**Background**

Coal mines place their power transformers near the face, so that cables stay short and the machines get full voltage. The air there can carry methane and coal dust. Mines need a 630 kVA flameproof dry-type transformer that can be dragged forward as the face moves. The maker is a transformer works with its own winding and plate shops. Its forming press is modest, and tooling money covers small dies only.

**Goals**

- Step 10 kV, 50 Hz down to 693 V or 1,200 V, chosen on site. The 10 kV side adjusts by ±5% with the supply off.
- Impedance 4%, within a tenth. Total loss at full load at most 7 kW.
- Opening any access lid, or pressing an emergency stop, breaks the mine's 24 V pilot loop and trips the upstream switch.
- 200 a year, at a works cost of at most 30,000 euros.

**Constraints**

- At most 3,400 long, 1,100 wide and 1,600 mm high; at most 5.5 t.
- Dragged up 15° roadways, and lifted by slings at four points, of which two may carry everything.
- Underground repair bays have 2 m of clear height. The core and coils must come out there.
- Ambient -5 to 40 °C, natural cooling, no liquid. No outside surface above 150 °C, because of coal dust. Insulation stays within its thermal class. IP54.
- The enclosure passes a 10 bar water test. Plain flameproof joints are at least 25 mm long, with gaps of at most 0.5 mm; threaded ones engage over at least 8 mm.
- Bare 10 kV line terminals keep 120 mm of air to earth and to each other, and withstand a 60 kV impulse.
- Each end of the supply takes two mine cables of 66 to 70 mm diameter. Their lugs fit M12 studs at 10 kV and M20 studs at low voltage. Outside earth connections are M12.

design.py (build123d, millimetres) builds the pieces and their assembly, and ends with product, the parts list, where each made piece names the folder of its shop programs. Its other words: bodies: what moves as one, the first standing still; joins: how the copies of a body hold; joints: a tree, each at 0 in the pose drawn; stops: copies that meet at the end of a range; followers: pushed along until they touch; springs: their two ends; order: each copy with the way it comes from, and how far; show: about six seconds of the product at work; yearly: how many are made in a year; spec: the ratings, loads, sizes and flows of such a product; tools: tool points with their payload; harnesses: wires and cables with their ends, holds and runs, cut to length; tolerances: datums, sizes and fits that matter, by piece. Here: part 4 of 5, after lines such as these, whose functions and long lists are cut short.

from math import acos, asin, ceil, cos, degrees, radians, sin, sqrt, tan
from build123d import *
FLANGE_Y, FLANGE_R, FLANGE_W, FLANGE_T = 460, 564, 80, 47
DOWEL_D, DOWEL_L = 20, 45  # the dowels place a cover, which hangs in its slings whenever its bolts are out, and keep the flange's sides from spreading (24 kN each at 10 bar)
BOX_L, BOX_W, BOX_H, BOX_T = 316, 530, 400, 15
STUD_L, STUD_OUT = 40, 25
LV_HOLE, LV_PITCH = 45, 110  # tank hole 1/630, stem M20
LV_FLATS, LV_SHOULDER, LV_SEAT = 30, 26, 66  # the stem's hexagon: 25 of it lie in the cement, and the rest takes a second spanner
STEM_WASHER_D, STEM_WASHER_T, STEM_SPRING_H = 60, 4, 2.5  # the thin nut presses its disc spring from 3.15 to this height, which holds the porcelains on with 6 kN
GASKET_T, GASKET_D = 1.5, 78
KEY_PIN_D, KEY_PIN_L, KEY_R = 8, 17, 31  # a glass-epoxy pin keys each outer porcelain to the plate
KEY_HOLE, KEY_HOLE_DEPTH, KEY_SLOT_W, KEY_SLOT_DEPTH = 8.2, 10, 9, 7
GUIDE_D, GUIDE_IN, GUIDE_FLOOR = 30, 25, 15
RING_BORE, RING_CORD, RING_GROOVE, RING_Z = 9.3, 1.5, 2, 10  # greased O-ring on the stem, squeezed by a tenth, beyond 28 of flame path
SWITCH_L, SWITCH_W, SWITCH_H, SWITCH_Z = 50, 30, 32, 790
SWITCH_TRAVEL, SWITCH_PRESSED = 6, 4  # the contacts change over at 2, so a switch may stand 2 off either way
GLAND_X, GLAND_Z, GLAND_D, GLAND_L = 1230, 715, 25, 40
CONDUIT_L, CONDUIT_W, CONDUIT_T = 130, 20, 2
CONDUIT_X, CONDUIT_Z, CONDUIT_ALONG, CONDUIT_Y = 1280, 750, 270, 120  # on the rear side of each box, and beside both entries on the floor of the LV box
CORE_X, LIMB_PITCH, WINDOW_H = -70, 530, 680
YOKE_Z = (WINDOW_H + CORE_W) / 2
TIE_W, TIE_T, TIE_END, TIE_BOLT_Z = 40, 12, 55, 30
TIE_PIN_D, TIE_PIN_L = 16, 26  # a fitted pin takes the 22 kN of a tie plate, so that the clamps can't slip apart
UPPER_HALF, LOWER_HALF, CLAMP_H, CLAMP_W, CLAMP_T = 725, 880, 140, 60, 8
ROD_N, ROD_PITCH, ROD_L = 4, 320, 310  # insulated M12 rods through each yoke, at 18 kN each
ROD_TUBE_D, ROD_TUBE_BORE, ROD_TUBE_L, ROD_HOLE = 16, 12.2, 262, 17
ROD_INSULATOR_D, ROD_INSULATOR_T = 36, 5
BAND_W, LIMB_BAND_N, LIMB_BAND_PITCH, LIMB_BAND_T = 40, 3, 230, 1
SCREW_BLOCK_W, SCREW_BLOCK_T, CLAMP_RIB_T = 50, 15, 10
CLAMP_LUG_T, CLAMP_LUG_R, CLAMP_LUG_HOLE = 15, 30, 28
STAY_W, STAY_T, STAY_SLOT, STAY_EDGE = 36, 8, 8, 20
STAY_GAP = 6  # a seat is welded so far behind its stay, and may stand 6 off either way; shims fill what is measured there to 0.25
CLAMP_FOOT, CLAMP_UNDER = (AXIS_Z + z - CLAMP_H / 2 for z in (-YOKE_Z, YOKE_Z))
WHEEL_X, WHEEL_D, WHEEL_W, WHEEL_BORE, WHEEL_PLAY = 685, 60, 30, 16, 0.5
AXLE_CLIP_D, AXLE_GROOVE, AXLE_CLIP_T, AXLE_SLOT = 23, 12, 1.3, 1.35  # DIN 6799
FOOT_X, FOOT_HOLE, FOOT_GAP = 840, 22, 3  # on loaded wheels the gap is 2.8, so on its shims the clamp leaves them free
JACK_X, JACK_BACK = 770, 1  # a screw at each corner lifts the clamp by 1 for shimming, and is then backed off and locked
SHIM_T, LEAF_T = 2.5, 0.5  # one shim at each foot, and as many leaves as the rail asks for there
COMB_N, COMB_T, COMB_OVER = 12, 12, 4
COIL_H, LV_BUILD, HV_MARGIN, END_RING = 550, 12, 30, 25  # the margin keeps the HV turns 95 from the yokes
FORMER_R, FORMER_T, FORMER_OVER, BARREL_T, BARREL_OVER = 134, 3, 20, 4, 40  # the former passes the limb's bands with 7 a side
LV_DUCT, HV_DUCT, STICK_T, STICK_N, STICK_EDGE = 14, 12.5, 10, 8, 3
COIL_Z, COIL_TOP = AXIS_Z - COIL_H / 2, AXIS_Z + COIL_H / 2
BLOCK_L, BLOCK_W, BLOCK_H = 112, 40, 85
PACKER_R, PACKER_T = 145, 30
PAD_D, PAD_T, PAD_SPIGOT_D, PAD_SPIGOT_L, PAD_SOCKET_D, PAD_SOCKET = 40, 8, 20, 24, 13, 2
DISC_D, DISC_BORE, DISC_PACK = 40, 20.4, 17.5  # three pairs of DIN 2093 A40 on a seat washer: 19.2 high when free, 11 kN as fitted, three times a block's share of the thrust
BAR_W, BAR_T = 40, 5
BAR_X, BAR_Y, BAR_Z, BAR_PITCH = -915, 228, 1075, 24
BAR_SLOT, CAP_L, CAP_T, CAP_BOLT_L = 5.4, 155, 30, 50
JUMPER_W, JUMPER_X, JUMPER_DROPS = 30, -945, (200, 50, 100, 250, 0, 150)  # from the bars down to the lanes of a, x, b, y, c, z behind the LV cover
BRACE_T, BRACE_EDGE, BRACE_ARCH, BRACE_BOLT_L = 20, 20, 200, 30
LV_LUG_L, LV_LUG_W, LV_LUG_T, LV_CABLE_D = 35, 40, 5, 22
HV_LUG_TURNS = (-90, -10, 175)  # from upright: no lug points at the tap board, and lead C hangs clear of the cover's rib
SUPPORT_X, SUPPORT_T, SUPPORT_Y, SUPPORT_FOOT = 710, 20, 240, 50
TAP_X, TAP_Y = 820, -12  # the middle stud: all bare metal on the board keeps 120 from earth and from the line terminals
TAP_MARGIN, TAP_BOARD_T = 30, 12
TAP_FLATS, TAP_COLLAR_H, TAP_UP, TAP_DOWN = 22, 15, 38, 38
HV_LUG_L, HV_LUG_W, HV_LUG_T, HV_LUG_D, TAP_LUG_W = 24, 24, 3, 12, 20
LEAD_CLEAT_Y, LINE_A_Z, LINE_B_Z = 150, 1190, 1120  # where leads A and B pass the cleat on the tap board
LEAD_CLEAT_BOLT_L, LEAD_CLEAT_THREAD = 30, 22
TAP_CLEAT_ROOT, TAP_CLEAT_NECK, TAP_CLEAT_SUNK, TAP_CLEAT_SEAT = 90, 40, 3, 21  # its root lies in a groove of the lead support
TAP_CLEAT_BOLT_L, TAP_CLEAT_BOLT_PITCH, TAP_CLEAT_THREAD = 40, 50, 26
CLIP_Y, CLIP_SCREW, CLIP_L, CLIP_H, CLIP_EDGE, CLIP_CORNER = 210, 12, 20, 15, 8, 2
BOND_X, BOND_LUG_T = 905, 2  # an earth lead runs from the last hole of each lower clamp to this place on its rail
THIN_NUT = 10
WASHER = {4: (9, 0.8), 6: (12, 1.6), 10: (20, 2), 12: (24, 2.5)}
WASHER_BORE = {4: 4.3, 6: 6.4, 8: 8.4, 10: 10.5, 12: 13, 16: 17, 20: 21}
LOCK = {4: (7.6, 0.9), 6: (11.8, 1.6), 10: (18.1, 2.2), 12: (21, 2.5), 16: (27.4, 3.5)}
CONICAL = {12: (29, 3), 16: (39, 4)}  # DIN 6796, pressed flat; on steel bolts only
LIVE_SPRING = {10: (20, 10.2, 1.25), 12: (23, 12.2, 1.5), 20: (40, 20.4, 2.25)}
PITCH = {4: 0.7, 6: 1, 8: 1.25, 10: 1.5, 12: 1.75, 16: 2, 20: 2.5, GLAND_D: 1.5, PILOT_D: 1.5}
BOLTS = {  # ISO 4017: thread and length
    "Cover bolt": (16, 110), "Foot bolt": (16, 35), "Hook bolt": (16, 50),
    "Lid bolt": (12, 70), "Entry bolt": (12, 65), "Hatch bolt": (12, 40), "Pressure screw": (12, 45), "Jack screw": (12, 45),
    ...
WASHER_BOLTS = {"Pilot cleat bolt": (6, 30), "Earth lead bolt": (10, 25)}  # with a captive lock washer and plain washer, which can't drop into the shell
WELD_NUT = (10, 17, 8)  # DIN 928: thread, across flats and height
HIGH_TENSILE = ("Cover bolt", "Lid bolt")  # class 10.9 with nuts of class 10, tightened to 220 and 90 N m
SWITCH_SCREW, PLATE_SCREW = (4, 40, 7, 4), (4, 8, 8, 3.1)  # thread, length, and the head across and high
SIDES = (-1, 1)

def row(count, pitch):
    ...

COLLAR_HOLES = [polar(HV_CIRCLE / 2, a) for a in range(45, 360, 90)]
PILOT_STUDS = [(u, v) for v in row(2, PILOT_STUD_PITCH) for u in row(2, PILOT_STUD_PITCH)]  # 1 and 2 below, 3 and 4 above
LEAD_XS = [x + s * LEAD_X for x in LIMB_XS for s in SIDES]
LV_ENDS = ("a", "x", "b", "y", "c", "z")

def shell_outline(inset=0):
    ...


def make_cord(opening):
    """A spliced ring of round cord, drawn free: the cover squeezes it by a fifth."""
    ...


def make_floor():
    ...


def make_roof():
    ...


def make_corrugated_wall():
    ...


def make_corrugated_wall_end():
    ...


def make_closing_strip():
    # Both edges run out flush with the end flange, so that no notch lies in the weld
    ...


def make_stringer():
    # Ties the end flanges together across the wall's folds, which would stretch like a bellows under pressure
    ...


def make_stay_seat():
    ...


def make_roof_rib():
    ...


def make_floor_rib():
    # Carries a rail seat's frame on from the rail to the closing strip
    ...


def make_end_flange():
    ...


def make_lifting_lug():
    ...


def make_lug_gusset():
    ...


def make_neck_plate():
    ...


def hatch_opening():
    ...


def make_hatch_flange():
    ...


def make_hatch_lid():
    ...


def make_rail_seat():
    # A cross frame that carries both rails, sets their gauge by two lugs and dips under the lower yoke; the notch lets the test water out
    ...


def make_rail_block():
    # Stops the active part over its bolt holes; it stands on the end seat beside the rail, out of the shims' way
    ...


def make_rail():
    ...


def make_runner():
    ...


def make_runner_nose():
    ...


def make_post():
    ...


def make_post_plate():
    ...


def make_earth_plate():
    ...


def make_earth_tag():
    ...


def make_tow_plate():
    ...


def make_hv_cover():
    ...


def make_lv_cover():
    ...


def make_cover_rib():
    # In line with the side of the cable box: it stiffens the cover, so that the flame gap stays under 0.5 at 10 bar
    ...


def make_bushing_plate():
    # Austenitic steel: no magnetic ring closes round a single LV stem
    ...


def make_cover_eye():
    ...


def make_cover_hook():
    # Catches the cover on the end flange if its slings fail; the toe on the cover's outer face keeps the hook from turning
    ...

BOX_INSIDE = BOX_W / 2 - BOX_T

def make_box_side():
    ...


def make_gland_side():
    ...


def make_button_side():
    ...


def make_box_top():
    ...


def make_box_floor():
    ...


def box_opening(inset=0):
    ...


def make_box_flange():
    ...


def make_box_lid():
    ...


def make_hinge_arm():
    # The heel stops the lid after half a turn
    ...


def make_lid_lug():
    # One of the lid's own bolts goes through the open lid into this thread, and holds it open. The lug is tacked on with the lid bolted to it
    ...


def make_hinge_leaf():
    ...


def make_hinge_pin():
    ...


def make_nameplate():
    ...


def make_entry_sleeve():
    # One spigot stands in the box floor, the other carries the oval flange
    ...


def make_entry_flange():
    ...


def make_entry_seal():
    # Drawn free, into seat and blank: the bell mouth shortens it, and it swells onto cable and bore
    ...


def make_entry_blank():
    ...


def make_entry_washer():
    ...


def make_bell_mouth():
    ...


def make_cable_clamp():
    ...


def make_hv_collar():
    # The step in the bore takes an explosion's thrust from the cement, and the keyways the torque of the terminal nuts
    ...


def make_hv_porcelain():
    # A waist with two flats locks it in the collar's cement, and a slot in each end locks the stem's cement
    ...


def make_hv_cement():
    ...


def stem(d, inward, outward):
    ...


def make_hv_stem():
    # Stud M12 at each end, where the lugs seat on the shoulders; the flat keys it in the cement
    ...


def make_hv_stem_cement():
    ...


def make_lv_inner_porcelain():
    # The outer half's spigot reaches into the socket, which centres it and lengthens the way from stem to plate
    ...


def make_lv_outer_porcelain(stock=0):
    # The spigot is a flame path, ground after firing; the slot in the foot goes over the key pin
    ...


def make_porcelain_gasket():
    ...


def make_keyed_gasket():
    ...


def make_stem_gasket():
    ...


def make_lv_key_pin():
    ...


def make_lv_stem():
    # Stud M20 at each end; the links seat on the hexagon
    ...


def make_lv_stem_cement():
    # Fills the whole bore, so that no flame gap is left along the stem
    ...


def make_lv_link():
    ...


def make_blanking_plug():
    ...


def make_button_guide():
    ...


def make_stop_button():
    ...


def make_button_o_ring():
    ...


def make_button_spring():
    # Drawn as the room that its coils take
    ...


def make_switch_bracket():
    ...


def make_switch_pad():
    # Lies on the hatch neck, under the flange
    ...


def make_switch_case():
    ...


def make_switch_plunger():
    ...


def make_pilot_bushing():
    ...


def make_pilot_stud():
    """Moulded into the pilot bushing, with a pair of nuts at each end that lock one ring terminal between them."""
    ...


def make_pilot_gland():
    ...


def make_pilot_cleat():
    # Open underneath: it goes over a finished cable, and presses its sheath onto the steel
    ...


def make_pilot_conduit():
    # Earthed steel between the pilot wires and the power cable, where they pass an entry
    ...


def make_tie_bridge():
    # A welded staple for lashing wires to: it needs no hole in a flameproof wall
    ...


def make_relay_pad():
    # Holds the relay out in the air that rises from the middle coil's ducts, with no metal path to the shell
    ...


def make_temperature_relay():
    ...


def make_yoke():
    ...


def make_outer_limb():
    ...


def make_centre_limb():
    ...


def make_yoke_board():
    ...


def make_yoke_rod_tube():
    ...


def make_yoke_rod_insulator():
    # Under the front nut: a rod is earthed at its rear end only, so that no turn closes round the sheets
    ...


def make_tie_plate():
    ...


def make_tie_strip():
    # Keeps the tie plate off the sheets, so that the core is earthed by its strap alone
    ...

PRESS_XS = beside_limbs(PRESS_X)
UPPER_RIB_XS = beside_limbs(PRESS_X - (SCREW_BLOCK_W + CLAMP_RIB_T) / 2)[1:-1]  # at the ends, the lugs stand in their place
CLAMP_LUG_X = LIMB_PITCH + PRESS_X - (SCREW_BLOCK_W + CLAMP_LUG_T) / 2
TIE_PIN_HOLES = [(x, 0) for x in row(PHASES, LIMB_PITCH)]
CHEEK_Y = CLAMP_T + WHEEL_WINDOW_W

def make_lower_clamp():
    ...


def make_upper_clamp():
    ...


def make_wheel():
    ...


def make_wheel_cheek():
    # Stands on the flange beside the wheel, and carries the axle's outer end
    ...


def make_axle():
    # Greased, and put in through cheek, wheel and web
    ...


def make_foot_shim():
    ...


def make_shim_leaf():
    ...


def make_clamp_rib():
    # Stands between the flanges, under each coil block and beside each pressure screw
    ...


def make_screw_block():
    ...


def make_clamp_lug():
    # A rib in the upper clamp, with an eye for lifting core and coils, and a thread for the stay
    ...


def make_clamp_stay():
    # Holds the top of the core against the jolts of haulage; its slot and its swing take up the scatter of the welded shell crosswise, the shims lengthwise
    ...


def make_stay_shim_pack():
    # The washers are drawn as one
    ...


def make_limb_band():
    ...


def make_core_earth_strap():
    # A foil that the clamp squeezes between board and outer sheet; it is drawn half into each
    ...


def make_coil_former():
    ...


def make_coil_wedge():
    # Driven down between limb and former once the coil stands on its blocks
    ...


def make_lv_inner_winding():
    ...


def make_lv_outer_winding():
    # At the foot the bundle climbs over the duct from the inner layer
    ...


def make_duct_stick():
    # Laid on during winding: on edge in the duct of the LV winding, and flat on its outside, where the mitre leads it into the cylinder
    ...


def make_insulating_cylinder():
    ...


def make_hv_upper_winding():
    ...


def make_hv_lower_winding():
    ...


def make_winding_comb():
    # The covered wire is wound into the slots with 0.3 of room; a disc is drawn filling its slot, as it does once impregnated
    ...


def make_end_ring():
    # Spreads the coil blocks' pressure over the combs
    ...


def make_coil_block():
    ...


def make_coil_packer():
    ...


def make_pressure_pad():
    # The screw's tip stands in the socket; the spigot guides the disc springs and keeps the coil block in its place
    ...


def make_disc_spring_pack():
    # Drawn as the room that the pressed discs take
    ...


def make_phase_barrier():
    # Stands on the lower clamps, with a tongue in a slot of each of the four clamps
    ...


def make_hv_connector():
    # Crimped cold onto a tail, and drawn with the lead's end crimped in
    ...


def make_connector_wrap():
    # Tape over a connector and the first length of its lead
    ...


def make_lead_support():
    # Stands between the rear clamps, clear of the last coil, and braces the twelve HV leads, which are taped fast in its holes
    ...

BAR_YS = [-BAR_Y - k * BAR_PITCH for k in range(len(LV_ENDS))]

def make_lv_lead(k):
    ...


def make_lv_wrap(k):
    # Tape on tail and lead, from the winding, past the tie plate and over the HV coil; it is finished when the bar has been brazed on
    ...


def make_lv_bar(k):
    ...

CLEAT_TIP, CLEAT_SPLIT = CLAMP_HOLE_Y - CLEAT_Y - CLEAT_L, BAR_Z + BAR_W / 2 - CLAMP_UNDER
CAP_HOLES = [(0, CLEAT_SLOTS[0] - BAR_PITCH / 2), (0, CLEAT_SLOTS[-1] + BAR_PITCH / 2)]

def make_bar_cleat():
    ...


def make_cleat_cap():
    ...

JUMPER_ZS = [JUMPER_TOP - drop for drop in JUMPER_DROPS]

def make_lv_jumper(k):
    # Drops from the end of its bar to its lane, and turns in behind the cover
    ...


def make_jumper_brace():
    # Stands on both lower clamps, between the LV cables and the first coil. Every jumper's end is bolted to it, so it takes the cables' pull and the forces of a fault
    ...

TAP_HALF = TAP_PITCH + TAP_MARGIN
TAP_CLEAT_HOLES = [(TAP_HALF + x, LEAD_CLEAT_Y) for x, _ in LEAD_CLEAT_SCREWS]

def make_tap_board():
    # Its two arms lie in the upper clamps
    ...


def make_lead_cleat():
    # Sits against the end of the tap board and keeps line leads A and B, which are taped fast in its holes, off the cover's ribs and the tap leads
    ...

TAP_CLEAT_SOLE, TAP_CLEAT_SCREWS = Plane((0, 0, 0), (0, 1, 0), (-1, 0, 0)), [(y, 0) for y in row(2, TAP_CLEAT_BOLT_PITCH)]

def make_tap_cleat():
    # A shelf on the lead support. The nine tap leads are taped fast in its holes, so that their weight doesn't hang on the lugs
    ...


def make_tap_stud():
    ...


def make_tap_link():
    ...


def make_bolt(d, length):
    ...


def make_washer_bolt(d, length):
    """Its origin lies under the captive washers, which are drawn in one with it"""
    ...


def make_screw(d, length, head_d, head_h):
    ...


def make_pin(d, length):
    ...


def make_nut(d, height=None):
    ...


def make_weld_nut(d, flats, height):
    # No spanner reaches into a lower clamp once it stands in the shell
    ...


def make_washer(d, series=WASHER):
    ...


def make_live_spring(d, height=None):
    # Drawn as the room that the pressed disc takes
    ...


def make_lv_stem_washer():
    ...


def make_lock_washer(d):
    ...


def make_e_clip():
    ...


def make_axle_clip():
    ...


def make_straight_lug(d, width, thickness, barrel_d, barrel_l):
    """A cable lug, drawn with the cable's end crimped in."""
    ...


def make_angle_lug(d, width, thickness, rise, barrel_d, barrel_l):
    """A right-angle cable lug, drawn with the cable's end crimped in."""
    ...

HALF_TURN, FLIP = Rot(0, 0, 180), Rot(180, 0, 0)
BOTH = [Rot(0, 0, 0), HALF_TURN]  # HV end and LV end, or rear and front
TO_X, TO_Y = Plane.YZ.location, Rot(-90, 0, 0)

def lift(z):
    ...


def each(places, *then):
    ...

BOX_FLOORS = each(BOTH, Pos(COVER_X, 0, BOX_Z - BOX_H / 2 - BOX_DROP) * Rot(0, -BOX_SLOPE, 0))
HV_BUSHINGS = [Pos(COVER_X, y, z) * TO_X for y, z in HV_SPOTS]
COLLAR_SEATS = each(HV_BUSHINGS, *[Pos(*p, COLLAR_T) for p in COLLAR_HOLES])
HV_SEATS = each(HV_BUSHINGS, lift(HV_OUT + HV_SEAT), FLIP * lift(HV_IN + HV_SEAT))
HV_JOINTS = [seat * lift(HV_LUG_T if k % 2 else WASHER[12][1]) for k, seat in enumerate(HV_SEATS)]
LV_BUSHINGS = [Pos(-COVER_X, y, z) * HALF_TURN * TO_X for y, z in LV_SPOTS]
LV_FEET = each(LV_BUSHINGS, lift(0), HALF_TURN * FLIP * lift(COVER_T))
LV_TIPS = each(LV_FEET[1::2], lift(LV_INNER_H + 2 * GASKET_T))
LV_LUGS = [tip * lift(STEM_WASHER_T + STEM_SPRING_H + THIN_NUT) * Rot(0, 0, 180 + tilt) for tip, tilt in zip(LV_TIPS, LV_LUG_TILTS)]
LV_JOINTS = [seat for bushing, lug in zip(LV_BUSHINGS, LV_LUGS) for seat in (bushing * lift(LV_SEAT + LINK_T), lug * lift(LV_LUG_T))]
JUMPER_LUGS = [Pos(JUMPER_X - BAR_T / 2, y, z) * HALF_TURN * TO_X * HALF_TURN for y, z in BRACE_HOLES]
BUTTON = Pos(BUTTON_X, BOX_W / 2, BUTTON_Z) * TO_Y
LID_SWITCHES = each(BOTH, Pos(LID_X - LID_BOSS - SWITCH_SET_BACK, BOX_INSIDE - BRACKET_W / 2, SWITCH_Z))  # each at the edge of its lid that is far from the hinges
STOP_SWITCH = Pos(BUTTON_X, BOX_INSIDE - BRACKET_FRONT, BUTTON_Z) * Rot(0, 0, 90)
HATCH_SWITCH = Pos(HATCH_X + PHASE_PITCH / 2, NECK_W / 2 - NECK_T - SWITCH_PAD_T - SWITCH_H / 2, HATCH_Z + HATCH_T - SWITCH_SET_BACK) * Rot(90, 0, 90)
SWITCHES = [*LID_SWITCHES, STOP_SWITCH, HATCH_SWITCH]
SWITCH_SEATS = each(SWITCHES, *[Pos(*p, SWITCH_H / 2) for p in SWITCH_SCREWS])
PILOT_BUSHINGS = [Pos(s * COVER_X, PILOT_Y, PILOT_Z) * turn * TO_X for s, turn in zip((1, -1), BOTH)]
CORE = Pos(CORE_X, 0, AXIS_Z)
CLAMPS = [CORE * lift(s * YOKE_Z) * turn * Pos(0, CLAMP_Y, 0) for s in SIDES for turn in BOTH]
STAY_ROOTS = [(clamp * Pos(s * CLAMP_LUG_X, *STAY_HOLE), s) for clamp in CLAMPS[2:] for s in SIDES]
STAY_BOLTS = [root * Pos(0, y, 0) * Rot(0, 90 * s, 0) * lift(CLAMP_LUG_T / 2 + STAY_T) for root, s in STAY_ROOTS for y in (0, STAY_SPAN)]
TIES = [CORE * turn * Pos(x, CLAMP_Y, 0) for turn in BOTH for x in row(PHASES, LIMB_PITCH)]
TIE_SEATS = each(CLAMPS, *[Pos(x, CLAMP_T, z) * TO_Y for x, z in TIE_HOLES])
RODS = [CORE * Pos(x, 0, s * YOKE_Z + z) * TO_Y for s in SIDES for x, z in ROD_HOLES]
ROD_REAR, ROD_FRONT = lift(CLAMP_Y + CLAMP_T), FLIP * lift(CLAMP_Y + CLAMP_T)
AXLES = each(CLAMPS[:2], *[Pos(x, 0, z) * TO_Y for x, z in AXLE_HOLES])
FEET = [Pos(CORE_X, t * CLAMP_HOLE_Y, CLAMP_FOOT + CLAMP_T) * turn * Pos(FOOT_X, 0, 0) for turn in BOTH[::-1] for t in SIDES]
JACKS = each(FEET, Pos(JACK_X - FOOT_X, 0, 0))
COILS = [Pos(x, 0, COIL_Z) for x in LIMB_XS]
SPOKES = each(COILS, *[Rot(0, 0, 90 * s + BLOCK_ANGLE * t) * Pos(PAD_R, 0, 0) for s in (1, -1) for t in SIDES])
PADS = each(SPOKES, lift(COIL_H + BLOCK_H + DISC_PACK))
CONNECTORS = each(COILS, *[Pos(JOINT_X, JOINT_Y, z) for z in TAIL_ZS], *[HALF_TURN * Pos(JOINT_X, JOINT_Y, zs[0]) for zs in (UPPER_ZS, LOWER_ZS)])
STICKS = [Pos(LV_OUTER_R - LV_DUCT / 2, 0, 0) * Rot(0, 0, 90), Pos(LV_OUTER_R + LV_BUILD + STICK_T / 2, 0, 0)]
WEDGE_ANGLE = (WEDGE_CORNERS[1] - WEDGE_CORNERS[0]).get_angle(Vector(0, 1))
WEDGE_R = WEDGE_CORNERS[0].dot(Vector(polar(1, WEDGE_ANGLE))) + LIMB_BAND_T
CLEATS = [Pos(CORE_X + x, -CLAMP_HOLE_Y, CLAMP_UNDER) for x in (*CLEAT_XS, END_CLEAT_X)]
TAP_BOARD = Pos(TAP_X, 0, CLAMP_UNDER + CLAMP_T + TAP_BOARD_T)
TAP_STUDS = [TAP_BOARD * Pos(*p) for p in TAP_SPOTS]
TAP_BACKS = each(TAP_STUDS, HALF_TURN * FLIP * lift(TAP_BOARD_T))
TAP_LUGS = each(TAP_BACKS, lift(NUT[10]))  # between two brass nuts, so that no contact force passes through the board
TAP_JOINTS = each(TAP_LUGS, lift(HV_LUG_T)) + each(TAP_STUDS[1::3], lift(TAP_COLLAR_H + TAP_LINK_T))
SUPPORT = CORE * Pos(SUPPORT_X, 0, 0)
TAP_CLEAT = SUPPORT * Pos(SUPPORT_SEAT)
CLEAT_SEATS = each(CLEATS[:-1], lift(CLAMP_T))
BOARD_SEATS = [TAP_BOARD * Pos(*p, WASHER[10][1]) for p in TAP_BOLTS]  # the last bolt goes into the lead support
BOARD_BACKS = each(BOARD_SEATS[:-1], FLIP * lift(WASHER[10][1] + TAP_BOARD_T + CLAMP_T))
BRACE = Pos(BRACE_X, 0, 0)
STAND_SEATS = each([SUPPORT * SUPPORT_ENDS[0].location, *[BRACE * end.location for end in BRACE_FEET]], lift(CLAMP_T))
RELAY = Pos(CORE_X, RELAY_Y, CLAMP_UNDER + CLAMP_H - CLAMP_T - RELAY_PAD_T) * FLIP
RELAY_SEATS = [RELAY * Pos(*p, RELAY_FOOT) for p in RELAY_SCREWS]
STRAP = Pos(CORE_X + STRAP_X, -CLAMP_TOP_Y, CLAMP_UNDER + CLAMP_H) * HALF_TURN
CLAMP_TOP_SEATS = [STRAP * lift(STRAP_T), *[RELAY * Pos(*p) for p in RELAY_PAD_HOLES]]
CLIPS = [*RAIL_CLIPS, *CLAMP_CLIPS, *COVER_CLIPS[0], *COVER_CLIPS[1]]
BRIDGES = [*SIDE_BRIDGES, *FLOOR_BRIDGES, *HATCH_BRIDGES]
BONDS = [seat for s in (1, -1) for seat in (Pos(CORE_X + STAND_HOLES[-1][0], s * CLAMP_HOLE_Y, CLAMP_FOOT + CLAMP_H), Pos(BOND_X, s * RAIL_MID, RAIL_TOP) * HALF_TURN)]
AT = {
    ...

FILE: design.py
    "HV collar": HV_BUSHINGS,
    "HV porcelain": HV_BUSHINGS,
    "HV cement": HV_BUSHINGS,
    "HV stem": HV_BUSHINGS,
    "HV stem cement": HV_BUSHINGS,
    "HV terminal washer": HV_SEATS[::2],
    "HV lug": [seat * Rot(0, 0, 180 + angle) for seat, angle in zip(HV_SEATS[1::2], HV_LUG_TURNS)],
    "HV conical washer": HV_JOINTS,
    "HV terminal nut": each(HV_JOINTS, lift(LIVE_SPRING[12][2])),
    "Collar stud": each(HV_BUSHINGS, *[Pos(*p, STUD_OUT) for p in COLLAR_HOLES]),
    "Collar lock washer": COLLAR_SEATS,
    "Collar nut": each(COLLAR_SEATS, lift(LOCK[10][1])),
    "Keyed gasket": LV_FEET[::2],
    "Porcelain gasket": LV_FEET[1::2],
    "LV outer porcelain": each(LV_FEET[::2], lift(GASKET_T)),
    "LV inner porcelain": each(LV_FEET[1::2], lift(GASKET_T)),
    "LV stem": LV_BUSHINGS,
    "LV stem cement": LV_BUSHINGS,
    "LV key pin": each(LV_BUSHINGS, Pos(0, -KEY_R, -KEY_HOLE_DEPTH)),
    "Stem gasket": each(LV_TIPS, lift(-GASKET_T)),
    "LV stem washer": LV_TIPS,
    "LV stem spring": each(LV_TIPS, lift(STEM_WASHER_T)),
    "LV stem nut": each(LV_TIPS, lift(STEM_WASHER_T + STEM_SPRING_H)),
    "LV link": each(LV_BUSHINGS[::2], Pos(0, -LV_PITCH / 2, LV_SEAT)),
    "LV lug": LV_LUGS,
    "LV conical washer": LV_JOINTS,
    "LV terminal nut": each(LV_JOINTS, lift(LIVE_SPRING[20][2])),
    "Blanking plug": [LV_BUSHINGS[-1] * Pos(0, -LV_PITCH, 0)],
    "Button guide": [BUTTON],
    "Stop button": [BUTTON],
    "Button O-ring": [BUTTON * lift(RING_Z)],
    "Button spring": [BUTTON * lift(GUIDE_FLOOR)],
    "Switch bracket": each([*each(LID_SWITCHES, HALF_TURN), STOP_SWITCH], lift(-SWITCH_H / 2)),
    "Switch pad": [HATCH_SWITCH * lift(-SWITCH_H / 2)],
    "Switch case": SWITCHES,
    "Switch plunger": [place * Pos(SWITCH_L / 2 - SWITCH_PRESSED * (place is not STOP_SWITCH), 0, 0) for place in SWITCHES],
    "Switch washer": SWITCH_SEATS,
    "Switch lock washer": each(SWITCH_SEATS, lift(WASHER[4][1])),
    "Switch screw": each(SWITCH_SEATS, lift(WASHER[4][1] + LOCK[4][1])),
    "Pilot bushing": PILOT_BUSHINGS,
    "Pilot stud": each(PILOT_BUSHINGS, *[Pos(*p) for p in PILOT_STUDS]),
    "Pilot gland": [Pos(s * GLAND_X, BOX_W / 2, GLAND_Z) * TO_Y for s in (1, -1)],
    "Pilot conduit": [*[Pos(s * CONDUIT_X, BOX_INSIDE - CONDUIT_W / 2, CONDUIT_Z) * turn for s, turn in zip((1, -1), BOTH)],
                      *[BOX_FLOORS[1] * Pos(CONDUIT_ALONG, s * CONDUIT_Y, BOX_T + CONDUIT_W / 2) * Rot(0, 0, 90) for s in SIDES]],
    "Tie bridge": BRIDGES,
    "Pilot cleat": CLIPS,
    "Pilot cleat bolt": each(CLIPS, Pos(0, -CLIP_SCREW, CLIP_H)),
    "Earth lead bolt": each(BONDS, lift(BOND_LUG_T)),
    "Earth lead nut": each(BONDS[::2], FLIP * lift(CLAMP_T)),
    "Relay pad": [RELAY],
    "Temperature relay": [RELAY],
    "Relay lock washer": RELAY_SEATS,
    "Relay bolt": each(RELAY_SEATS, lift(LOCK[6][1])),
    "Core earth strap": [STRAP],
    "Clamp top washer": CLAMP_TOP_SEATS,
    "Clamp top lock washer": each(CLAMP_TOP_SEATS, lift(WASHER[6][1])),
    "Clamp top bolt": each(CLAMP_TOP_SEATS[:1], lift(WASHER[6][1] + LOCK[6][1])),
    "Relay pad bolt": each(CLAMP_TOP_SEATS[1:], lift(WASHER[6][1] + LOCK[6][1])),
    "Yoke": [CORE * lift(-YOKE_Z), CORE * lift(YOKE_Z) * FLIP],
    "Outer limb": [CORE * turn * Pos(LIMB_PITCH, 0, 0) for turn in BOTH],
    "Centre limb": [CORE],
    "Yoke board": CLAMPS,
    "Lower clamp": CLAMPS[:2],
    "Upper clamp": CLAMPS[2:],
    "Clamp rib": each(CLAMPS[:2], *[Pos(x, CLAMP_T, 0) for x in PRESS_XS]) + each(CLAMPS[2:], *[Pos(x, CLAMP_T, 0) for x in UPPER_RIB_XS]),
    "Screw block": each(CLAMPS[2:], *[Pos(x, CLAMP_T, CLAMP_T - CLAMP_H / 2) for x in PRESS_XS]) + each(CLAMPS[:2], *[Pos(s * JACK_X, CLAMP_T, CLAMP_T - CLAMP_H / 2) for s in SIDES]),
    "Clamp lug": each(CLAMPS[2:], *[Pos(s * CLAMP_LUG_X, 0, 0) for s in SIDES]),
    "Clamp stay": [root * Pos(s * (CLAMP_LUG_T + STAY_T) / 2, 0, 0) for root, s in STAY_ROOTS],
    "Stay shim pack": each(STAY_BOLTS[1::2], lift(-STAY_T - STAY_GAP)),
    "Stay washer": STAY_BOLTS,
    "Stay lock washer": each(STAY_BOLTS, lift(WASHER[12][1])),
    "Stay bolt": each(STAY_BOLTS[::2], lift(WASHER[12][1] + LOCK[12][1])),
    "Stay seat bolt": each(STAY_BOLTS[1::2], lift(WASHER[12][1] + LOCK[12][1])),
    "Tie plate": TIES,
    "Tie strip": each(TIES, Pos(0, -TIE_T, 0)),
    "Tie pin": each(CLAMPS, *[Pos(x, -TIE_T, z) * TO_Y for x, z in TIE_PIN_HOLES]),
    "Tie lock washer": TIE_SEATS,
    "Tie bolt": each(TIE_SEATS, lift(LOCK[12][1])),
    "Yoke rod": each(RODS, lift(ROD_L / 2)),
    "Yoke rod tube": each(RODS, lift(-ROD_TUBE_L / 2)),
    "Yoke rod insulator": each(RODS, ROD_FRONT),
    "Yoke plain washer": each(RODS, ROD_FRONT * lift(ROD_INSULATOR_T)),
    "Yoke washer": each(RODS, ROD_REAR),
    "Yoke nut": each(RODS, ROD_REAR * lift(CONICAL[12][1]), ROD_FRONT * lift(ROD_INSULATOR_T + WASHER[12][1])),
    "Limb band": [CORE * Pos(x, 0, z) for x in (LIMB_PITCH, -LIMB_PITCH, 0) for z in row(LIMB_BAND_N, LIMB_BAND_PITCH)],
    "Axle": AXLES,
    "Wheel": each(AXLES, lift(CLAMP_T + WHEEL_PLAY)),
    "Wheel cheek": each(AXLES, lift(CHEEK_Y)),
    "Axle clip": each(AXLES, lift(-WHEEL_PLAY - AXLE_CLIP_T)),
    "Jack screw": each(JACKS, lift(BOLTS["Jack screw"][1] + JACK_BACK - FOOT_GAP - CLAMP_T)),
    "Jack lock nut": each(JACKS, lift(SCREW_BLOCK_T)),
    "Foot shim": each(FEET, lift(-CLAMP_T - FOOT_GAP)),
    "Shim leaf": each(FEET, lift(-CLAMP_T - LEAF_T)),
    "Foot lock washer": FEET,
    "Foot bolt": each(FEET, lift(CONICAL[16][1])),
    "Coil former": each(COILS, lift(-FORMER_OVER)),
    "Coil wedge": each(COILS, *[turn * Rot(0, 0, s * WEDGE_ANGLE) * Pos(WEDGE_R, 0, 0) for turn in BOTH for s in SIDES]),
    "LV inner winding": COILS,
    "LV outer winding": COILS,
    "Insulating cylinder": each(COILS, lift(-BARREL_OVER)),
    "Winding comb": each(COILS, *[Rot(0, 0, (k + 0.5) * 360 / COMB_N) for k in range(COMB_N)]),
    "HV upper winding": COILS,
    "HV lower winding": COILS,
    "End ring": each(COILS, lift(0), lift(COIL_H - END_RING)),
    "Duct stick": each(COILS, *[Rot(0, 0, (k + 0.5) * 360 / STICK_N) * stick for stick in STICKS for k in range(STICK_N)]),
    "Coil block": each(SPOKES, FLIP) + each(SPOKES, lift(COIL_H)),
    "Coil packer": each(SPOKES, lift(-BLOCK_H - PACKER_T)),
    "Disc spring pack": each(PADS, lift(-DISC_PACK)),
    "Pressure pad": PADS,
    "Pressure screw": each(PADS, lift(PAD_T - PAD_SOCKET + BOLTS["Pressure screw"][1])),
    "Pressure lock nut": each(SPOKES, lift(CLAMP_UNDER + CLAMP_T + SCREW_BLOCK_T - COIL_Z)),
    "Phase barrier": [CORE * Pos(x, 0, 0) for x in row(2, LIMB_PITCH)],
    "HV connector": CONNECTORS,
    "Connector wrap": CONNECTORS,
    **{f"LV {kind} {end}": [Pos(x, 0, COIL_TOP)] for kind in ("lead", "wrap") for end, x in zip(LV_ENDS, LEAD_XS)},
    **{f"LV bar {end}": [Pos(BAR_X, y, BAR_Z)] for end, y in zip(LV_ENDS, BAR_YS)},
    **{f"LV jumper {end}": [Pos(BAR_X, y + BAR_T, z)] for end, y, z in zip(LV_ENDS, BAR_YS, JUMPER_ZS)},
    "Bar cleat": CLEATS,
    "Flange lock washer": [*CLEAT_SEATS, *BOARD_BACKS, BOARD_SEATS[-1], *STAND_SEATS],
    "Bar cleat bolt": each(CLEAT_SEATS, lift(LOCK[10][1])),
    "Cleat cap": CLEATS,
    "Cleat cap bolt": each(CLEATS, *[Pos(*p, CLEAT_SPLIT + CAP_T) for p in CAP_HOLES]),
    "Jumper lug": JUMPER_LUGS,
    "Jumper brace": [BRACE],
    "Brace bolt": each(JUMPER_LUGS, lift(LV_LUG_T)),
    "Lead support": [SUPPORT],
    "Support top bolt": each(BOARD_SEATS[-1:], lift(LOCK[10][1])),
    "Support foot bolt": each(STAND_SEATS, lift(LOCK[10][1])),
    "Tap cleat": [TAP_CLEAT],
    "Tap cleat bolt": [TAP_CLEAT * TAP_CLEAT_SOLE.location * Pos(*p, SUPPORT_T - TAP_CLEAT_SUNK) for p in TAP_CLEAT_SCREWS],
    "Tap board": [TAP_BOARD],
    "Lead cleat": [TAP_BOARD * Pos(TAP_HALF, LEAD_CLEAT_Y)],
    "Lead cleat bolt": [TAP_BOARD * Pos(*p, -TAP_BOARD_T) * FLIP for p in TAP_CLEAT_HOLES],
    "Tap board washer": each(BOARD_SEATS, lift(-WASHER[10][1])),
    "Tap board bolt": BOARD_SEATS[:-1],
    "Tap board nut": each(BOARD_BACKS, lift(LOCK[10][1])),
    "Tap stud": TAP_STUDS,
    "Tap stud nut": TAP_BACKS,
    "Tap lug": TAP_LUGS,
    "Tap conical washer": TAP_JOINTS,
    "Tap lug nut": each(TAP_JOINTS[:9], lift(LIVE_SPRING[10][2])),
    "Tap link": [TAP_BOARD * Pos(0, TAP_Y, TAP_COLLAR_H)],
    "Tap link nut": each(TAP_JOINTS[9:], lift(LIVE_SPRING[10][2])),
}


def placed(name, piece):
    return [place * piece for place in AT[name]]


if __name__ == "__main__":
    assembly = Compound(children=[
        *placed("Runner", make_runner()),  # Runner
        *placed("Runner nose", make_runner_nose()),  # Runner nose
        *placed("Tow plate", make_tow_plate()),  # Tow plate
        *placed("Post", make_post()),  # Post
        *placed("Post plate", make_post_plate()),  # Post plate
        *placed("Earth plate", make_earth_plate()),  # Earth plate
        *placed("Floor", make_floor()),  # Floor
        *placed("Floor rib", make_floor_rib()),  # Floor rib
        *placed("Roof", make_roof()),  # Roof
        *placed("Roof rib", make_roof_rib()),  # Roof rib
        *placed("Stay seat", make_stay_seat()),  # Stay seat
        *placed("Corrugated wall", make_corrugated_wall()),  # Corrugated wall
        *placed("Corrugated wall end", make_corrugated_wall_end()),  # Corrugated wall end
        *placed("Stringer", make_stringer()),  # Stringer
        *placed("Closing strip", make_closing_strip()),  # Closing strip
        *placed("End flange", make_end_flange()),  # End flange
        *placed("Cover dowel", make_pin(DOWEL_D, DOWEL_L)),  # Cover dowel
        *placed("Cover O-ring", make_cord(shell_outline(FLANGE_W))),  # Cover O-ring
        *placed("Lifting lug", make_lifting_lug()),  # Lifting lug
        *placed("Lug gusset", make_lug_gusset()),  # Lug gusset
        *placed("Neck plate", make_neck_plate()),  # Neck plate
        *placed("Hatch flange", make_hatch_flange()),  # Hatch flange
        *placed("Hatch O-ring", make_cord(hatch_opening())),  # Hatch O-ring
        *placed("Hatch lid", make_hatch_lid()),  # Hatch lid
        *placed("Hatch lock washer", make_lock_washer(12)),  # Hatch lock washer
        *placed("Hatch bolt", make_bolt(*BOLTS["Hatch bolt"])),  # Hatch bolt
        *placed("Rail seat", make_rail_seat()),  # Rail seat
        *placed("Rail", make_rail()),  # Rail
        *placed("Rail block", make_rail_block()),  # Rail block
        *placed("Earth tag", make_earth_tag()),  # Earth tag
        *placed("Earth washer", make_washer(12)),  # Earth washer
        *placed("Earth lock washer", make_lock_washer(12)),  # Earth lock washer
        *placed("Earth bolt", make_bolt(*BOLTS["Earth bolt"])),  # Earth bolt
        *placed("HV cover", make_hv_cover()),  # HV cover
        *placed("LV cover", make_lv_cover()),  # LV cover
        *placed("Cover rib", make_cover_rib()),  # Cover rib
        *placed("Bushing plate", make_bushing_plate()),  # Bushing plate
        *placed("Cover eye", make_cover_eye()),  # Cover eye
        *placed("Cover hook", make_cover_hook()),  # Cover hook
        *placed("Hook lock washer", make_lock_washer(16)),  # Hook lock washer
        *placed("Hook bolt", make_bolt(*BOLTS["Hook bolt"])),  # Hook bolt
        *placed("Cover bolt", make_bolt(*BOLTS["Cover bolt"])),  # Cover bolt
        *placed("Cover lock washer", make_lock_washer(16)),  # Cover lock washer
        *placed("Cover nut", make_nut(16)),  # Cover nut
        *placed("Button side", make_button_side()),  # Button side
        *placed("Box side", make_box_side()),  # Box side
        *placed("Gland side", make_gland_side()),  # Gland side
        *placed("Box top", make_box_top()),  # Box top
        *placed("Box floor", make_box_floor()),  # Box floor
        *placed("Box flange", make_box_flange()),  # Box flange
        *placed("Lid O-ring", make_cord(box_opening())),  # Lid O-ring
        *placed("Box lid", make_box_lid()),  # Box lid
        *placed("Lid bolt", make_bolt(*BOLTS["Lid bolt"])),  # Lid bolt
        *placed("Lid lock washer", make_lock_washer(12)),  # Lid lock washer
        *placed("Lid nut", make_nut(12)),  # Lid nut
        *placed("Hinge arm", make_hinge_arm()),  # Hinge arm
        *placed("Lid lug", make_lid_lug()),  # Lid lug
        *placed("Hinge leaf", make_hinge_leaf()),  # Hinge leaf
        *placed("Hinge pin", make_hinge_pin()),  # Hinge pin
        *placed("E-clip", make_e_clip()),  # E-clip
        *placed("Nameplate", make_nameplate()),  # Nameplate
        *placed("Nameplate screw", make_screw(*PLATE_SCREW)),  # Nameplate screw
        *placed("Entry sleeve", make_entry_sleeve()),  # Entry sleeve
        *placed("Entry flange", make_entry_flange()),  # Entry flange
        *placed("Entry seal", make_entry_seal()),  # Entry seal
        *placed("Entry blank", make_entry_blank()),  # Entry blank
        *placed("Entry washer", make_entry_washer()),  # Entry washer
        *placed("Bell mouth", make_bell_mouth()),  # Bell mouth
        *placed("Entry lock washer", make_lock_washer(12)),  # Entry lock washer
        *placed("Entry bolt", make_bolt(*BOLTS["Entry bolt"])),  # Entry bolt
        *placed("Cable clamp", make_cable_clamp()),  # Cable clamp
        *placed("Cable clamp lock washer", make_lock_washer(10)),  # Cable clamp lock washer
        *placed("Cable clamp bolt", make_bolt(*BOLTS["Cable clamp bolt"])),  # Cable clamp bolt
        *placed("HV collar", make_hv_collar()),  # HV collar
        *placed("HV porcelain", make_hv_porcelain()),  # HV porcelain
        *placed("HV cement", make_hv_cement()),  # HV cement
        *placed("HV stem", make_hv_stem()),  # HV stem
        *placed("HV stem cement", make_hv_stem_cement()),  # HV stem cement
        *placed("HV terminal washer", make_washer(12)),  # HV terminal washer
        *placed("HV lug", make_straight_lug(12, HV_LUG_W, HV_LUG_T, HV_LUG_D, HV_LUG_L)),  # HV lug
        *placed("HV conical washer", make_live_spring(12)),  # HV conical washer
        *placed("HV terminal nut", make_nut(12)),  # HV terminal nut
        *placed("Collar stud", stem(10, STUD_L, 0)),  # Collar stud
        *placed("Collar lock washer", make_lock_washer(10)),  # Collar lock washer
        *placed("Collar nut", make_nut(10)),  # Collar nut
        *placed("Keyed gasket", make_keyed_gasket()),  # Keyed gasket
        *placed("Porcelain gasket", make_porcelain_gasket()),  # Porcelain gasket
        *placed("LV outer porcelain", make_lv_outer_porcelain()),  # LV outer porcelain
        *placed("LV inner porcelain", make_lv_inner_porcelain()),  # LV inner porcelain
        *placed("LV stem", make_lv_stem()),  # LV stem
        *placed("LV stem cement", make_lv_stem_cement()),  # LV stem cement
        *placed("LV key pin", make_lv_key_pin()),  # LV key pin
        *placed("Stem gasket", make_stem_gasket()),  # Stem gasket
        *placed("LV stem washer", make_lv_stem_washer()),  # LV stem washer
        *placed("LV stem spring", make_live_spring(20, STEM_SPRING_H)),  # LV stem spring
        *placed("LV stem nut", make_nut(20, THIN_NUT)),  # LV stem nut
        *placed("LV link", make_lv_link()),  # LV link
        *placed("LV lug", make_straight_lug(20, LV_LUG_W, LV_LUG_T, LV_CABLE_D, LV_LUG_L)),  # LV lug
        *placed("LV conical washer", make_live_spring(20)),  # LV conical washer
        *placed("LV terminal nut", make_nut(20)),  # LV terminal nut
        *placed("Blanking plug", make_blanking_plug()),  # Blanking plug
        *placed("Button guide", make_button_guide()),  # Button guide
        *placed("Stop button", make_stop_button()),  # Stop button
        *placed("Button O-ring", make_button_o_ring()),  # Button O-ring
        *placed("Button spring", make_button_spring()),  # Button spring
        *placed("Switch bracket", make_switch_bracket()),  # Switch bracket
        *placed("Switch pad", make_switch_pad()),  # Switch pad
        *placed("Switch case", make_switch_case()),  # Switch case
        *placed("Switch plunger", make_switch_plunger()),  # Switch plunger
        *placed("Switch washer", make_washer(4)),  # Switch washer
        *placed("Switch lock washer", make_lock_washer(4)),  # Switch lock washer
        *placed("Switch screw", make_screw(*SWITCH_SCREW)),  # Switch screw
        *placed("Pilot bushing", make_pilot_bushing()),  # Pilot bushing
        *placed("Pilot stud", make_pilot_stud()),  # Pilot stud
        *placed("Pilot gland", make_pilot_gland()),  # Pilot gland
        *placed("Pilot conduit", make_pilot_conduit()),  # Pilot conduit
        *placed("Tie bridge", make_tie_bridge()),  # Tie bridge
        *placed("Pilot cleat", make_pilot_cleat()),  # Pilot cleat
        *placed("Pilot cleat bolt", make_washer_bolt(*WASHER_BOLTS["Pilot cleat bolt"])),  # Pilot cleat bolt
        *placed("Earth lead bolt", make_washer_bolt(*WASHER_BOLTS["Earth lead bolt"])),  # Earth lead bolt
        *placed("Earth lead nut", make_weld_nut(*WELD_NUT)),  # Earth lead nut
        *placed("Relay pad", make_relay_pad()),  # Relay pad
        *placed("Relay pad bolt", make_bolt(*BOLTS["Relay pad bolt"])),  # Relay pad bolt
        *placed("Temperature relay", make_temperature_relay()),  # Temperature relay
        *placed("Relay lock washer", make_lock_washer(6)),  # Relay lock washer
        *placed("Relay bolt", make_bolt(*BOLTS["Relay bolt"])),  # Relay bolt
        *placed("Core earth strap", make_core_earth_strap()),  # Core earth strap
        *placed("Clamp top washer", make_washer(6)),  # Clamp top washer
        *placed("Clamp top lock washer", make_lock_washer(6)),  # Clamp top lock washer
        *placed("Clamp top bolt", make_bolt(*BOLTS["Clamp top bolt"])),  # Clamp top bolt
        *placed("Yoke", make_yoke()),  # Yoke
        *placed("Outer limb", make_outer_limb()),  # Outer limb
        *placed("Centre limb", make_centre_limb()),  # Centre limb
        *placed("Yoke board", make_yoke_board()),  # Yoke board
        *placed("Lower clamp", make_lower_clamp()),  # Lower clamp
        *placed("Upper clamp", make_upper_clamp()),  # Upper clamp
        *placed("Clamp rib", make_clamp_rib()),  # Clamp rib
        *placed("Screw block", make_screw_block()),  # Screw block

        *placed("Clamp lug", make_clamp_lug()),  # Clamp lug
        *placed("Clamp stay", make_clamp_stay()),  # Clamp stay
        *placed("Stay shim pack", make_stay_shim_pack()),  # Stay shim pack
        *placed("Stay washer", make_washer(12)),  # Stay washer
        *placed("Stay lock washer", make_lock_washer(12)),  # Stay lock washer
        *placed("Stay bolt", make_bolt(*BOLTS["Stay bolt"])),  # Stay bolt
        *placed("Stay seat bolt", make_bolt(*BOLTS["Stay seat bolt"])),  # Stay seat bolt
        *placed("Tie plate", make_tie_plate()),  # Tie plate
        *placed("Tie strip", make_tie_strip()),  # Tie strip
        *placed("Tie pin", make_pin(TIE_PIN_D, TIE_PIN_L)),  # Tie pin
        *placed("Tie lock washer", make_lock_washer(12)),  # Tie lock washer
        *placed("Tie bolt", make_bolt(*BOLTS["Tie bolt"])),  # Tie bolt
        *placed("Yoke rod", stem(12, ROD_L, 0)),  # Yoke rod
        *placed("Yoke rod tube", make_yoke_rod_tube()),  # Yoke rod tube
        *placed("Yoke rod insulator", make_yoke_rod_insulator()),  # Yoke rod insulator
        *placed("Yoke plain washer", make_washer(12)),  # Yoke plain washer
        *placed("Yoke washer", make_washer(12, CONICAL)),  # Yoke washer
        *placed("Yoke nut", make_nut(12)),  # Yoke nut
        *placed("Limb band", make_limb_band()),  # Limb band
        *placed("Axle", make_axle()),  # Axle
        *placed("Wheel", make_wheel()),  # Wheel
        *placed("Wheel cheek", make_wheel_cheek()),  # Wheel cheek
        *placed("Axle clip", make_axle_clip()),  # Axle clip
        *placed("Jack screw", make_bolt(*BOLTS["Jack screw"])),  # Jack screw
        *placed("Jack lock nut", make_nut(12)),  # Jack lock nut
        *placed("Shim leaf", make_shim_leaf()),  # Shim leaf
        *placed("Foot shim", make_foot_shim()),  # Foot shim
        *placed("Foot lock washer", make_washer(16, CONICAL)),  # Foot lock washer
        *placed("Foot bolt", make_bolt(*BOLTS["Foot bolt"])),  # Foot bolt
        *placed("Coil former", make_coil_former()),  # Coil former
        *placed("Coil wedge", make_coil_wedge()),  # Coil wedge
        *placed("LV inner winding", make_lv_inner_winding()),  # LV inner winding
        *placed("LV outer winding", make_lv_outer_winding()),  # LV outer winding
        *placed("Insulating cylinder", make_insulating_cylinder()),  # Insulating cylinder
        *placed("Winding comb", make_winding_comb()),  # Winding comb
        *placed("HV upper winding", make_hv_upper_winding()),  # HV upper winding
        *placed("HV lower winding", make_hv_lower_winding()),  # HV lower winding
        *placed("End ring", make_end_ring()),  # End ring
        *placed("Duct stick", make_duct_stick()),  # Duct stick
        *placed("Coil block", make_coil_block()),  # Coil block
        *placed("Coil packer", make_coil_packer()),  # Coil packer
        *placed("Disc spring pack", make_disc_spring_pack()),  # Disc spring pack
        *placed("Pressure pad", make_pressure_pad()),  # Pressure pad
        *placed("Pressure screw", make_bolt(*BOLTS["Pressure screw"])),  # Pressure screw
        *placed("Pressure lock nut", make_nut(12)),  # Pressure lock nut
        *placed("Phase barrier", make_phase_barrier()),  # Phase barrier
        *placed("HV connector", make_hv_connector()),  # HV connector
        *placed("Connector wrap", make_connector_wrap()),  # Connector wrap
        *placed("LV lead a", make_lv_lead(0)),  # LV lead a
        *placed("LV lead x", make_lv_lead(1)),  # LV lead x
        *placed("LV lead b", make_lv_lead(2)),  # LV lead b
        *placed("LV lead y", make_lv_lead(3)),  # LV lead y
        *placed("LV lead c", make_lv_lead(4)),  # LV lead c
        *placed("LV lead z", make_lv_lead(5)),  # LV lead z
        *placed("LV wrap a", make_lv_wrap(0)),  # LV wrap a
        *placed("LV wrap x", make_lv_wrap(1)),  # LV wrap x
        *placed("LV wrap b", make_lv_wrap(2)),  # LV wrap b
        *placed("LV wrap y", make_lv_wrap(3)),  # LV wrap y
        *placed("LV wrap c", make_lv_wrap(4)),  # LV wrap c
        *placed("LV wrap z", make_lv_wrap(5)),  # LV wrap z
        *placed("LV bar a", make_lv_bar(0)),  # LV bar a
        *placed("LV bar x", make_lv_bar(1)),  # LV bar x
        *placed("LV bar b", make_lv_bar(2)),  # LV bar b
        *placed("LV bar y", make_lv_bar(3)),  # LV bar y
        *placed("LV bar c", make_lv_bar(4)),  # LV bar c
        *placed("LV bar z", make_lv_bar(5)),  # LV bar z
        *placed("LV jumper a", make_lv_jumper(0)),  # LV jumper a
        *placed("LV jumper x", make_lv_jumper(1)),  # LV jumper x
        *placed("LV jumper b", make_lv_jumper(2)),  # LV jumper b
        *placed("LV jumper y", make_lv_jumper(3)),  # LV jumper y
        *placed("LV jumper c", make_lv_jumper(4)),  # LV jumper c
        *placed("LV jumper z", make_lv_jumper(5)),  # LV jumper z
        *placed("Bar cleat", make_bar_cleat()),  # Bar cleat
        *placed("Flange lock washer", make_lock_washer(10)),  # Flange lock washer
        *placed("Bar cleat bolt", make_bolt(*BOLTS["Bar cleat bolt"])),  # Bar cleat bolt
        *placed("Cleat cap", make_cleat_cap()),  # Cleat cap
        *placed("Cleat cap bolt", make_bolt(8, CAP_BOLT_L)),  # Cleat cap bolt
        *placed("Jumper lug", make_straight_lug(8, JUMPER_W, LV_LUG_T, LV_CABLE_D, LV_LUG_L)),  # Jumper lug
        *placed("Jumper brace", make_jumper_brace()),  # Jumper brace
        *placed("Brace bolt", make_bolt(8, BRACE_BOLT_L)),  # Brace bolt
        *placed("Lead support", make_lead_support()),  # Lead support
        *placed("Support top bolt", make_bolt(*BOLTS["Support top bolt"])),  # Support top bolt
        *placed("Support foot bolt", make_bolt(*BOLTS["Support foot bolt"])),  # Support foot bolt
        *placed("Tap cleat", make_tap_cleat()),  # Tap cleat
        *placed("Tap cleat bolt", make_bolt(8, TAP_CLEAT_BOLT_L)),  # Tap cleat bolt
        *placed("Tap board", make_tap_board()),  # Tap board
        *placed("Lead cleat", make_lead_cleat()),  # Lead cleat
        *placed("Lead cleat bolt", make_bolt(8, LEAD_CLEAT_BOLT_L)),  # Lead cleat bolt
        *placed("Tap board washer", make_washer(10)),  # Tap board washer
        *placed("Tap board bolt", make_bolt(*BOLTS["Tap board bolt"])),  # Tap board bolt
        *placed("Tap board nut", make_nut(10)),  # Tap board nut
        *placed("Tap stud", make_tap_stud()),  # Tap stud
        *placed("Tap stud nut", make_nut(10)),  # Tap stud nut
        *placed("Tap lug", make_angle_lug(10, TAP_LUG_W, HV_LUG_T, HV_LUG_L, HV_LUG_D, HV_LUG_L)),  # Tap lug
        *placed("Tap conical washer", make_live_spring(10)),  # Tap conical washer
        *placed("Tap lug nut", make_nut(10)),  # Tap lug nut
        *placed("Tap link", make_tap_link()),  # Tap link
        *placed("Tap link nut", make_nut(10)),  # Tap link nut
    ])


# ---------------------------------------------------------------- pieces

def copies(name):
    return [f"{name}-{k + 1}" for k in range(len(AT[name]))]


def share(name, k, of=2):
    """The k-th of several equal shares of a piece's copies."""
    size = len(AT[name]) // of
    return copies(name)[k * size:(k + 1) * size]


def standing(name, places):
    """The copies of a piece that stand at these places."""
    return [f"{name}-{AT[name].index(place) + 1}" for place in places]


def place_of(copy):
    name, _, number = copy.rpartition("-")
    return AT[name][int(number) - 1]


def point(copy, *at):
    return [round(v, 3) for v in (place_of(copy) * Pos(*at)).position]


def way(copy, *along):
    return [round(v, 6) + 0.0 for v in (place_of(copy) * Pos(*along)).position - place_of(copy).position]


def made(material, finish, *names, **more):
    return {name: {"folder": name.lower().replace(" ", "_"), "material": material, "finish": finish, **more} for name in names}


def bought(what, finish, *names, **more):
    return {name: {"bought": what, "finish": finish, **more} for name in names}


def male(d, pitch, start, end):
    return {"male": True, "d": d, "pitch": pitch, "from": [0, 0, start], "to": [0, 0, end]}


BLUE, BLACK, ZINC, GLAZE, LAMINATE = "#17679f paint", "black paint", "zinc steel", "#f0ede4 plastic", "#c9c27a plastic"
PILOT_UNIT = "moulded flameproof four-way terminal bushing M36x1.5, 250 V 10 A"
SWITCH_UNIT = "heat-resistant plunger limit switch, 1 NO + 1 NC, 250 V 5 A, 150 C, M4 screw terminals"
PIECES = {
    **made("structural steel S355", BLUE, "Floor", "Floor rib", "Roof", "Roof rib", "Corrugated wall", "Corrugated wall end", "Stringer", "Closing strip", "End flange", "Lifting lug", "Neck plate", "Hatch flange", "Hatch lid",
           "Rail", "Rail seat", "Stay seat", "HV cover", "LV cover", "Cover rib", "Cover eye", "Button side", "Box side", "Gland side", "Box top", "Box floor", "Box flange", "Box lid",
           "Hinge arm", "Hinge leaf", "Runner", "Tow plate", "Lug gusset", "Lid lug", "Cover hook"),
    **made("mild steel S235", BLUE, "Runner nose", "Post", "Post plate", "Earth plate", "Rail block", "Entry sleeve", "Entry flange",
           "Button guide", "Switch bracket", "Switch pad", "Pilot conduit"),
    **made("structural steel S355", BLACK, "Lower clamp", "Upper clamp", "Clamp rib", "Screw block", "Clamp lug", "Wheel cheek", "Tie plate", "Cable clamp"),
    **made("structural steel S355", ZINC, "Pressure pad", "Wheel", "Axle"),
    **made("mild steel S235", ZINC, "Entry blank", "Entry washer", "HV collar", "Clamp stay", "Foot shim"),
    **made("ductile iron", BLACK, "Bell mouth"),
    **made("stainless steel 304", "stainless steel", "Hinge pin", "Button spring", "Shim leaf"),
    **made("stainless steel 304L", "stainless steel", "Bushing plate", "Blanking plug"),
    **made("stainless steel 304", "#c0281e paint", "Stop button"),
    **made("brass C260", "brass", "Nameplate", "Earth tag"),
    **made("rubber NBR", "black rubber", "Entry seal"),
    **made("porcelain", GLAZE, "HV porcelain", "LV outer porcelain", "LV inner porcelain", "Pilot cleat"),
    **made("cement", "grey plastic", "HV cement", "HV stem cement", "LV stem cement"),
    **made("aramid paper", "#d9c9a0 plastic", "Keyed gasket", "Porcelain gasket", "Stem gasket"),
    **made("copper ETP", "tin", "HV stem", "LV stem", "LV link", "Tap link"),
    **made("copper ETP", "tin", "Core earth strap", flexible=True),
    **made("brass C360", "brass", "Tap stud"),
    **made("copper ETP", "copper", *[f"LV {kind} {end}" for kind in ("lead", "bar", "jumper") for end in LV_ENDS]),
    **made("grain-oriented electrical steel", "#5b6068 paint", "Yoke", "Outer limb", "Centre limb"),
    **made("copper winding", "copper", "LV inner winding", "LV outer winding"),
    **made("copper winding", "#b9772f plastic", "HV upper winding", "HV lower winding"),
    **made("insulation winding", LAMINATE, "Coil former", "Insulating cylinder", "End ring", "Limb band"),  # glass cloth in class H epoxy (180 C)
    **made("pultruded GRP", LAMINATE, "Duct stick", "Coil wedge", "Yoke rod tube", "LV key pin"),
    **made("G10 laminate", LAMINATE, "Yoke board", "Tie strip", "Coil block", "Coil packer", "Phase barrier", "Bar cleat", "Cleat cap", "Jumper brace",
           "Winding comb", "Lead support", "Tap board", "Relay pad", "Lead cleat", "Tap cleat"),
    **made("mild steel S235", BLUE, "Tie bridge"),
    **{name: {"bought": f"ISO4017 M{d}x{length}" + (" 10.9" if name in HIGH_TENSILE else ""), "finish": ZINC} for name, (d, length) in BOLTS.items()},
    **{name: {"bought": f"insulating class H glass-epoxy hexagon bolt M8x{length}", "finish": LAMINATE, "material": "pultruded GRP", "grams": grams, "threads": [male(8, PITCH[8], 0, -length)]}
       for name, length, grams in (("Cleat cap bolt", CAP_BOLT_L, 5), ("Brace bolt", BRACE_BOLT_L, 4), ("Lead cleat bolt", LEAD_CLEAT_BOLT_L, 4), ("Tap cleat bolt", TAP_CLEAT_BOLT_L, 5))},
    **{name: {"bought": f"hexagon screw and washer assembly M{d}x{length}, with captive lock washer and {plain} washer", "finish": ZINC, "material": "bolt steel 23MnB4", "grams": grams,
              "threads": [male(d, PITCH[d], 0, WASHER[d][1] + LOCK[d][1] - length)]}
       for (name, (d, length)), plain, grams in zip(WASHER_BOLTS.items(), ("fibre", "plain"), (9, 32))},
    **bought(f"insulating class H glass-epoxy washer {WASHER_BORE[12]}x{ROD_INSULATOR_D}x{ROD_INSULATOR_T}", LAMINATE, "Yoke rod insulator", material="G10 laminate", grams=8),
    **bought("ISO4762 M{}x{}".format(*SWITCH_SCREW), ZINC, "Switch screw"),
    **bought("ISO7045 M{}x{}".format(*PLATE_SCREW), "brass", "Nameplate screw"),
    **bought(f"ROD M10x{STUD_L}", ZINC, "Collar stud"),
    **bought(f"ROD M12x{ROD_L}", ZINC, "Yoke rod"),  # class 8.8
    **bought(f"ISO2338 {TIE_PIN_D}x{TIE_PIN_L}", "steel", "Tie pin"),
    **bought("ISO4032 M16", ZINC, "Cover nut"),  # class 10
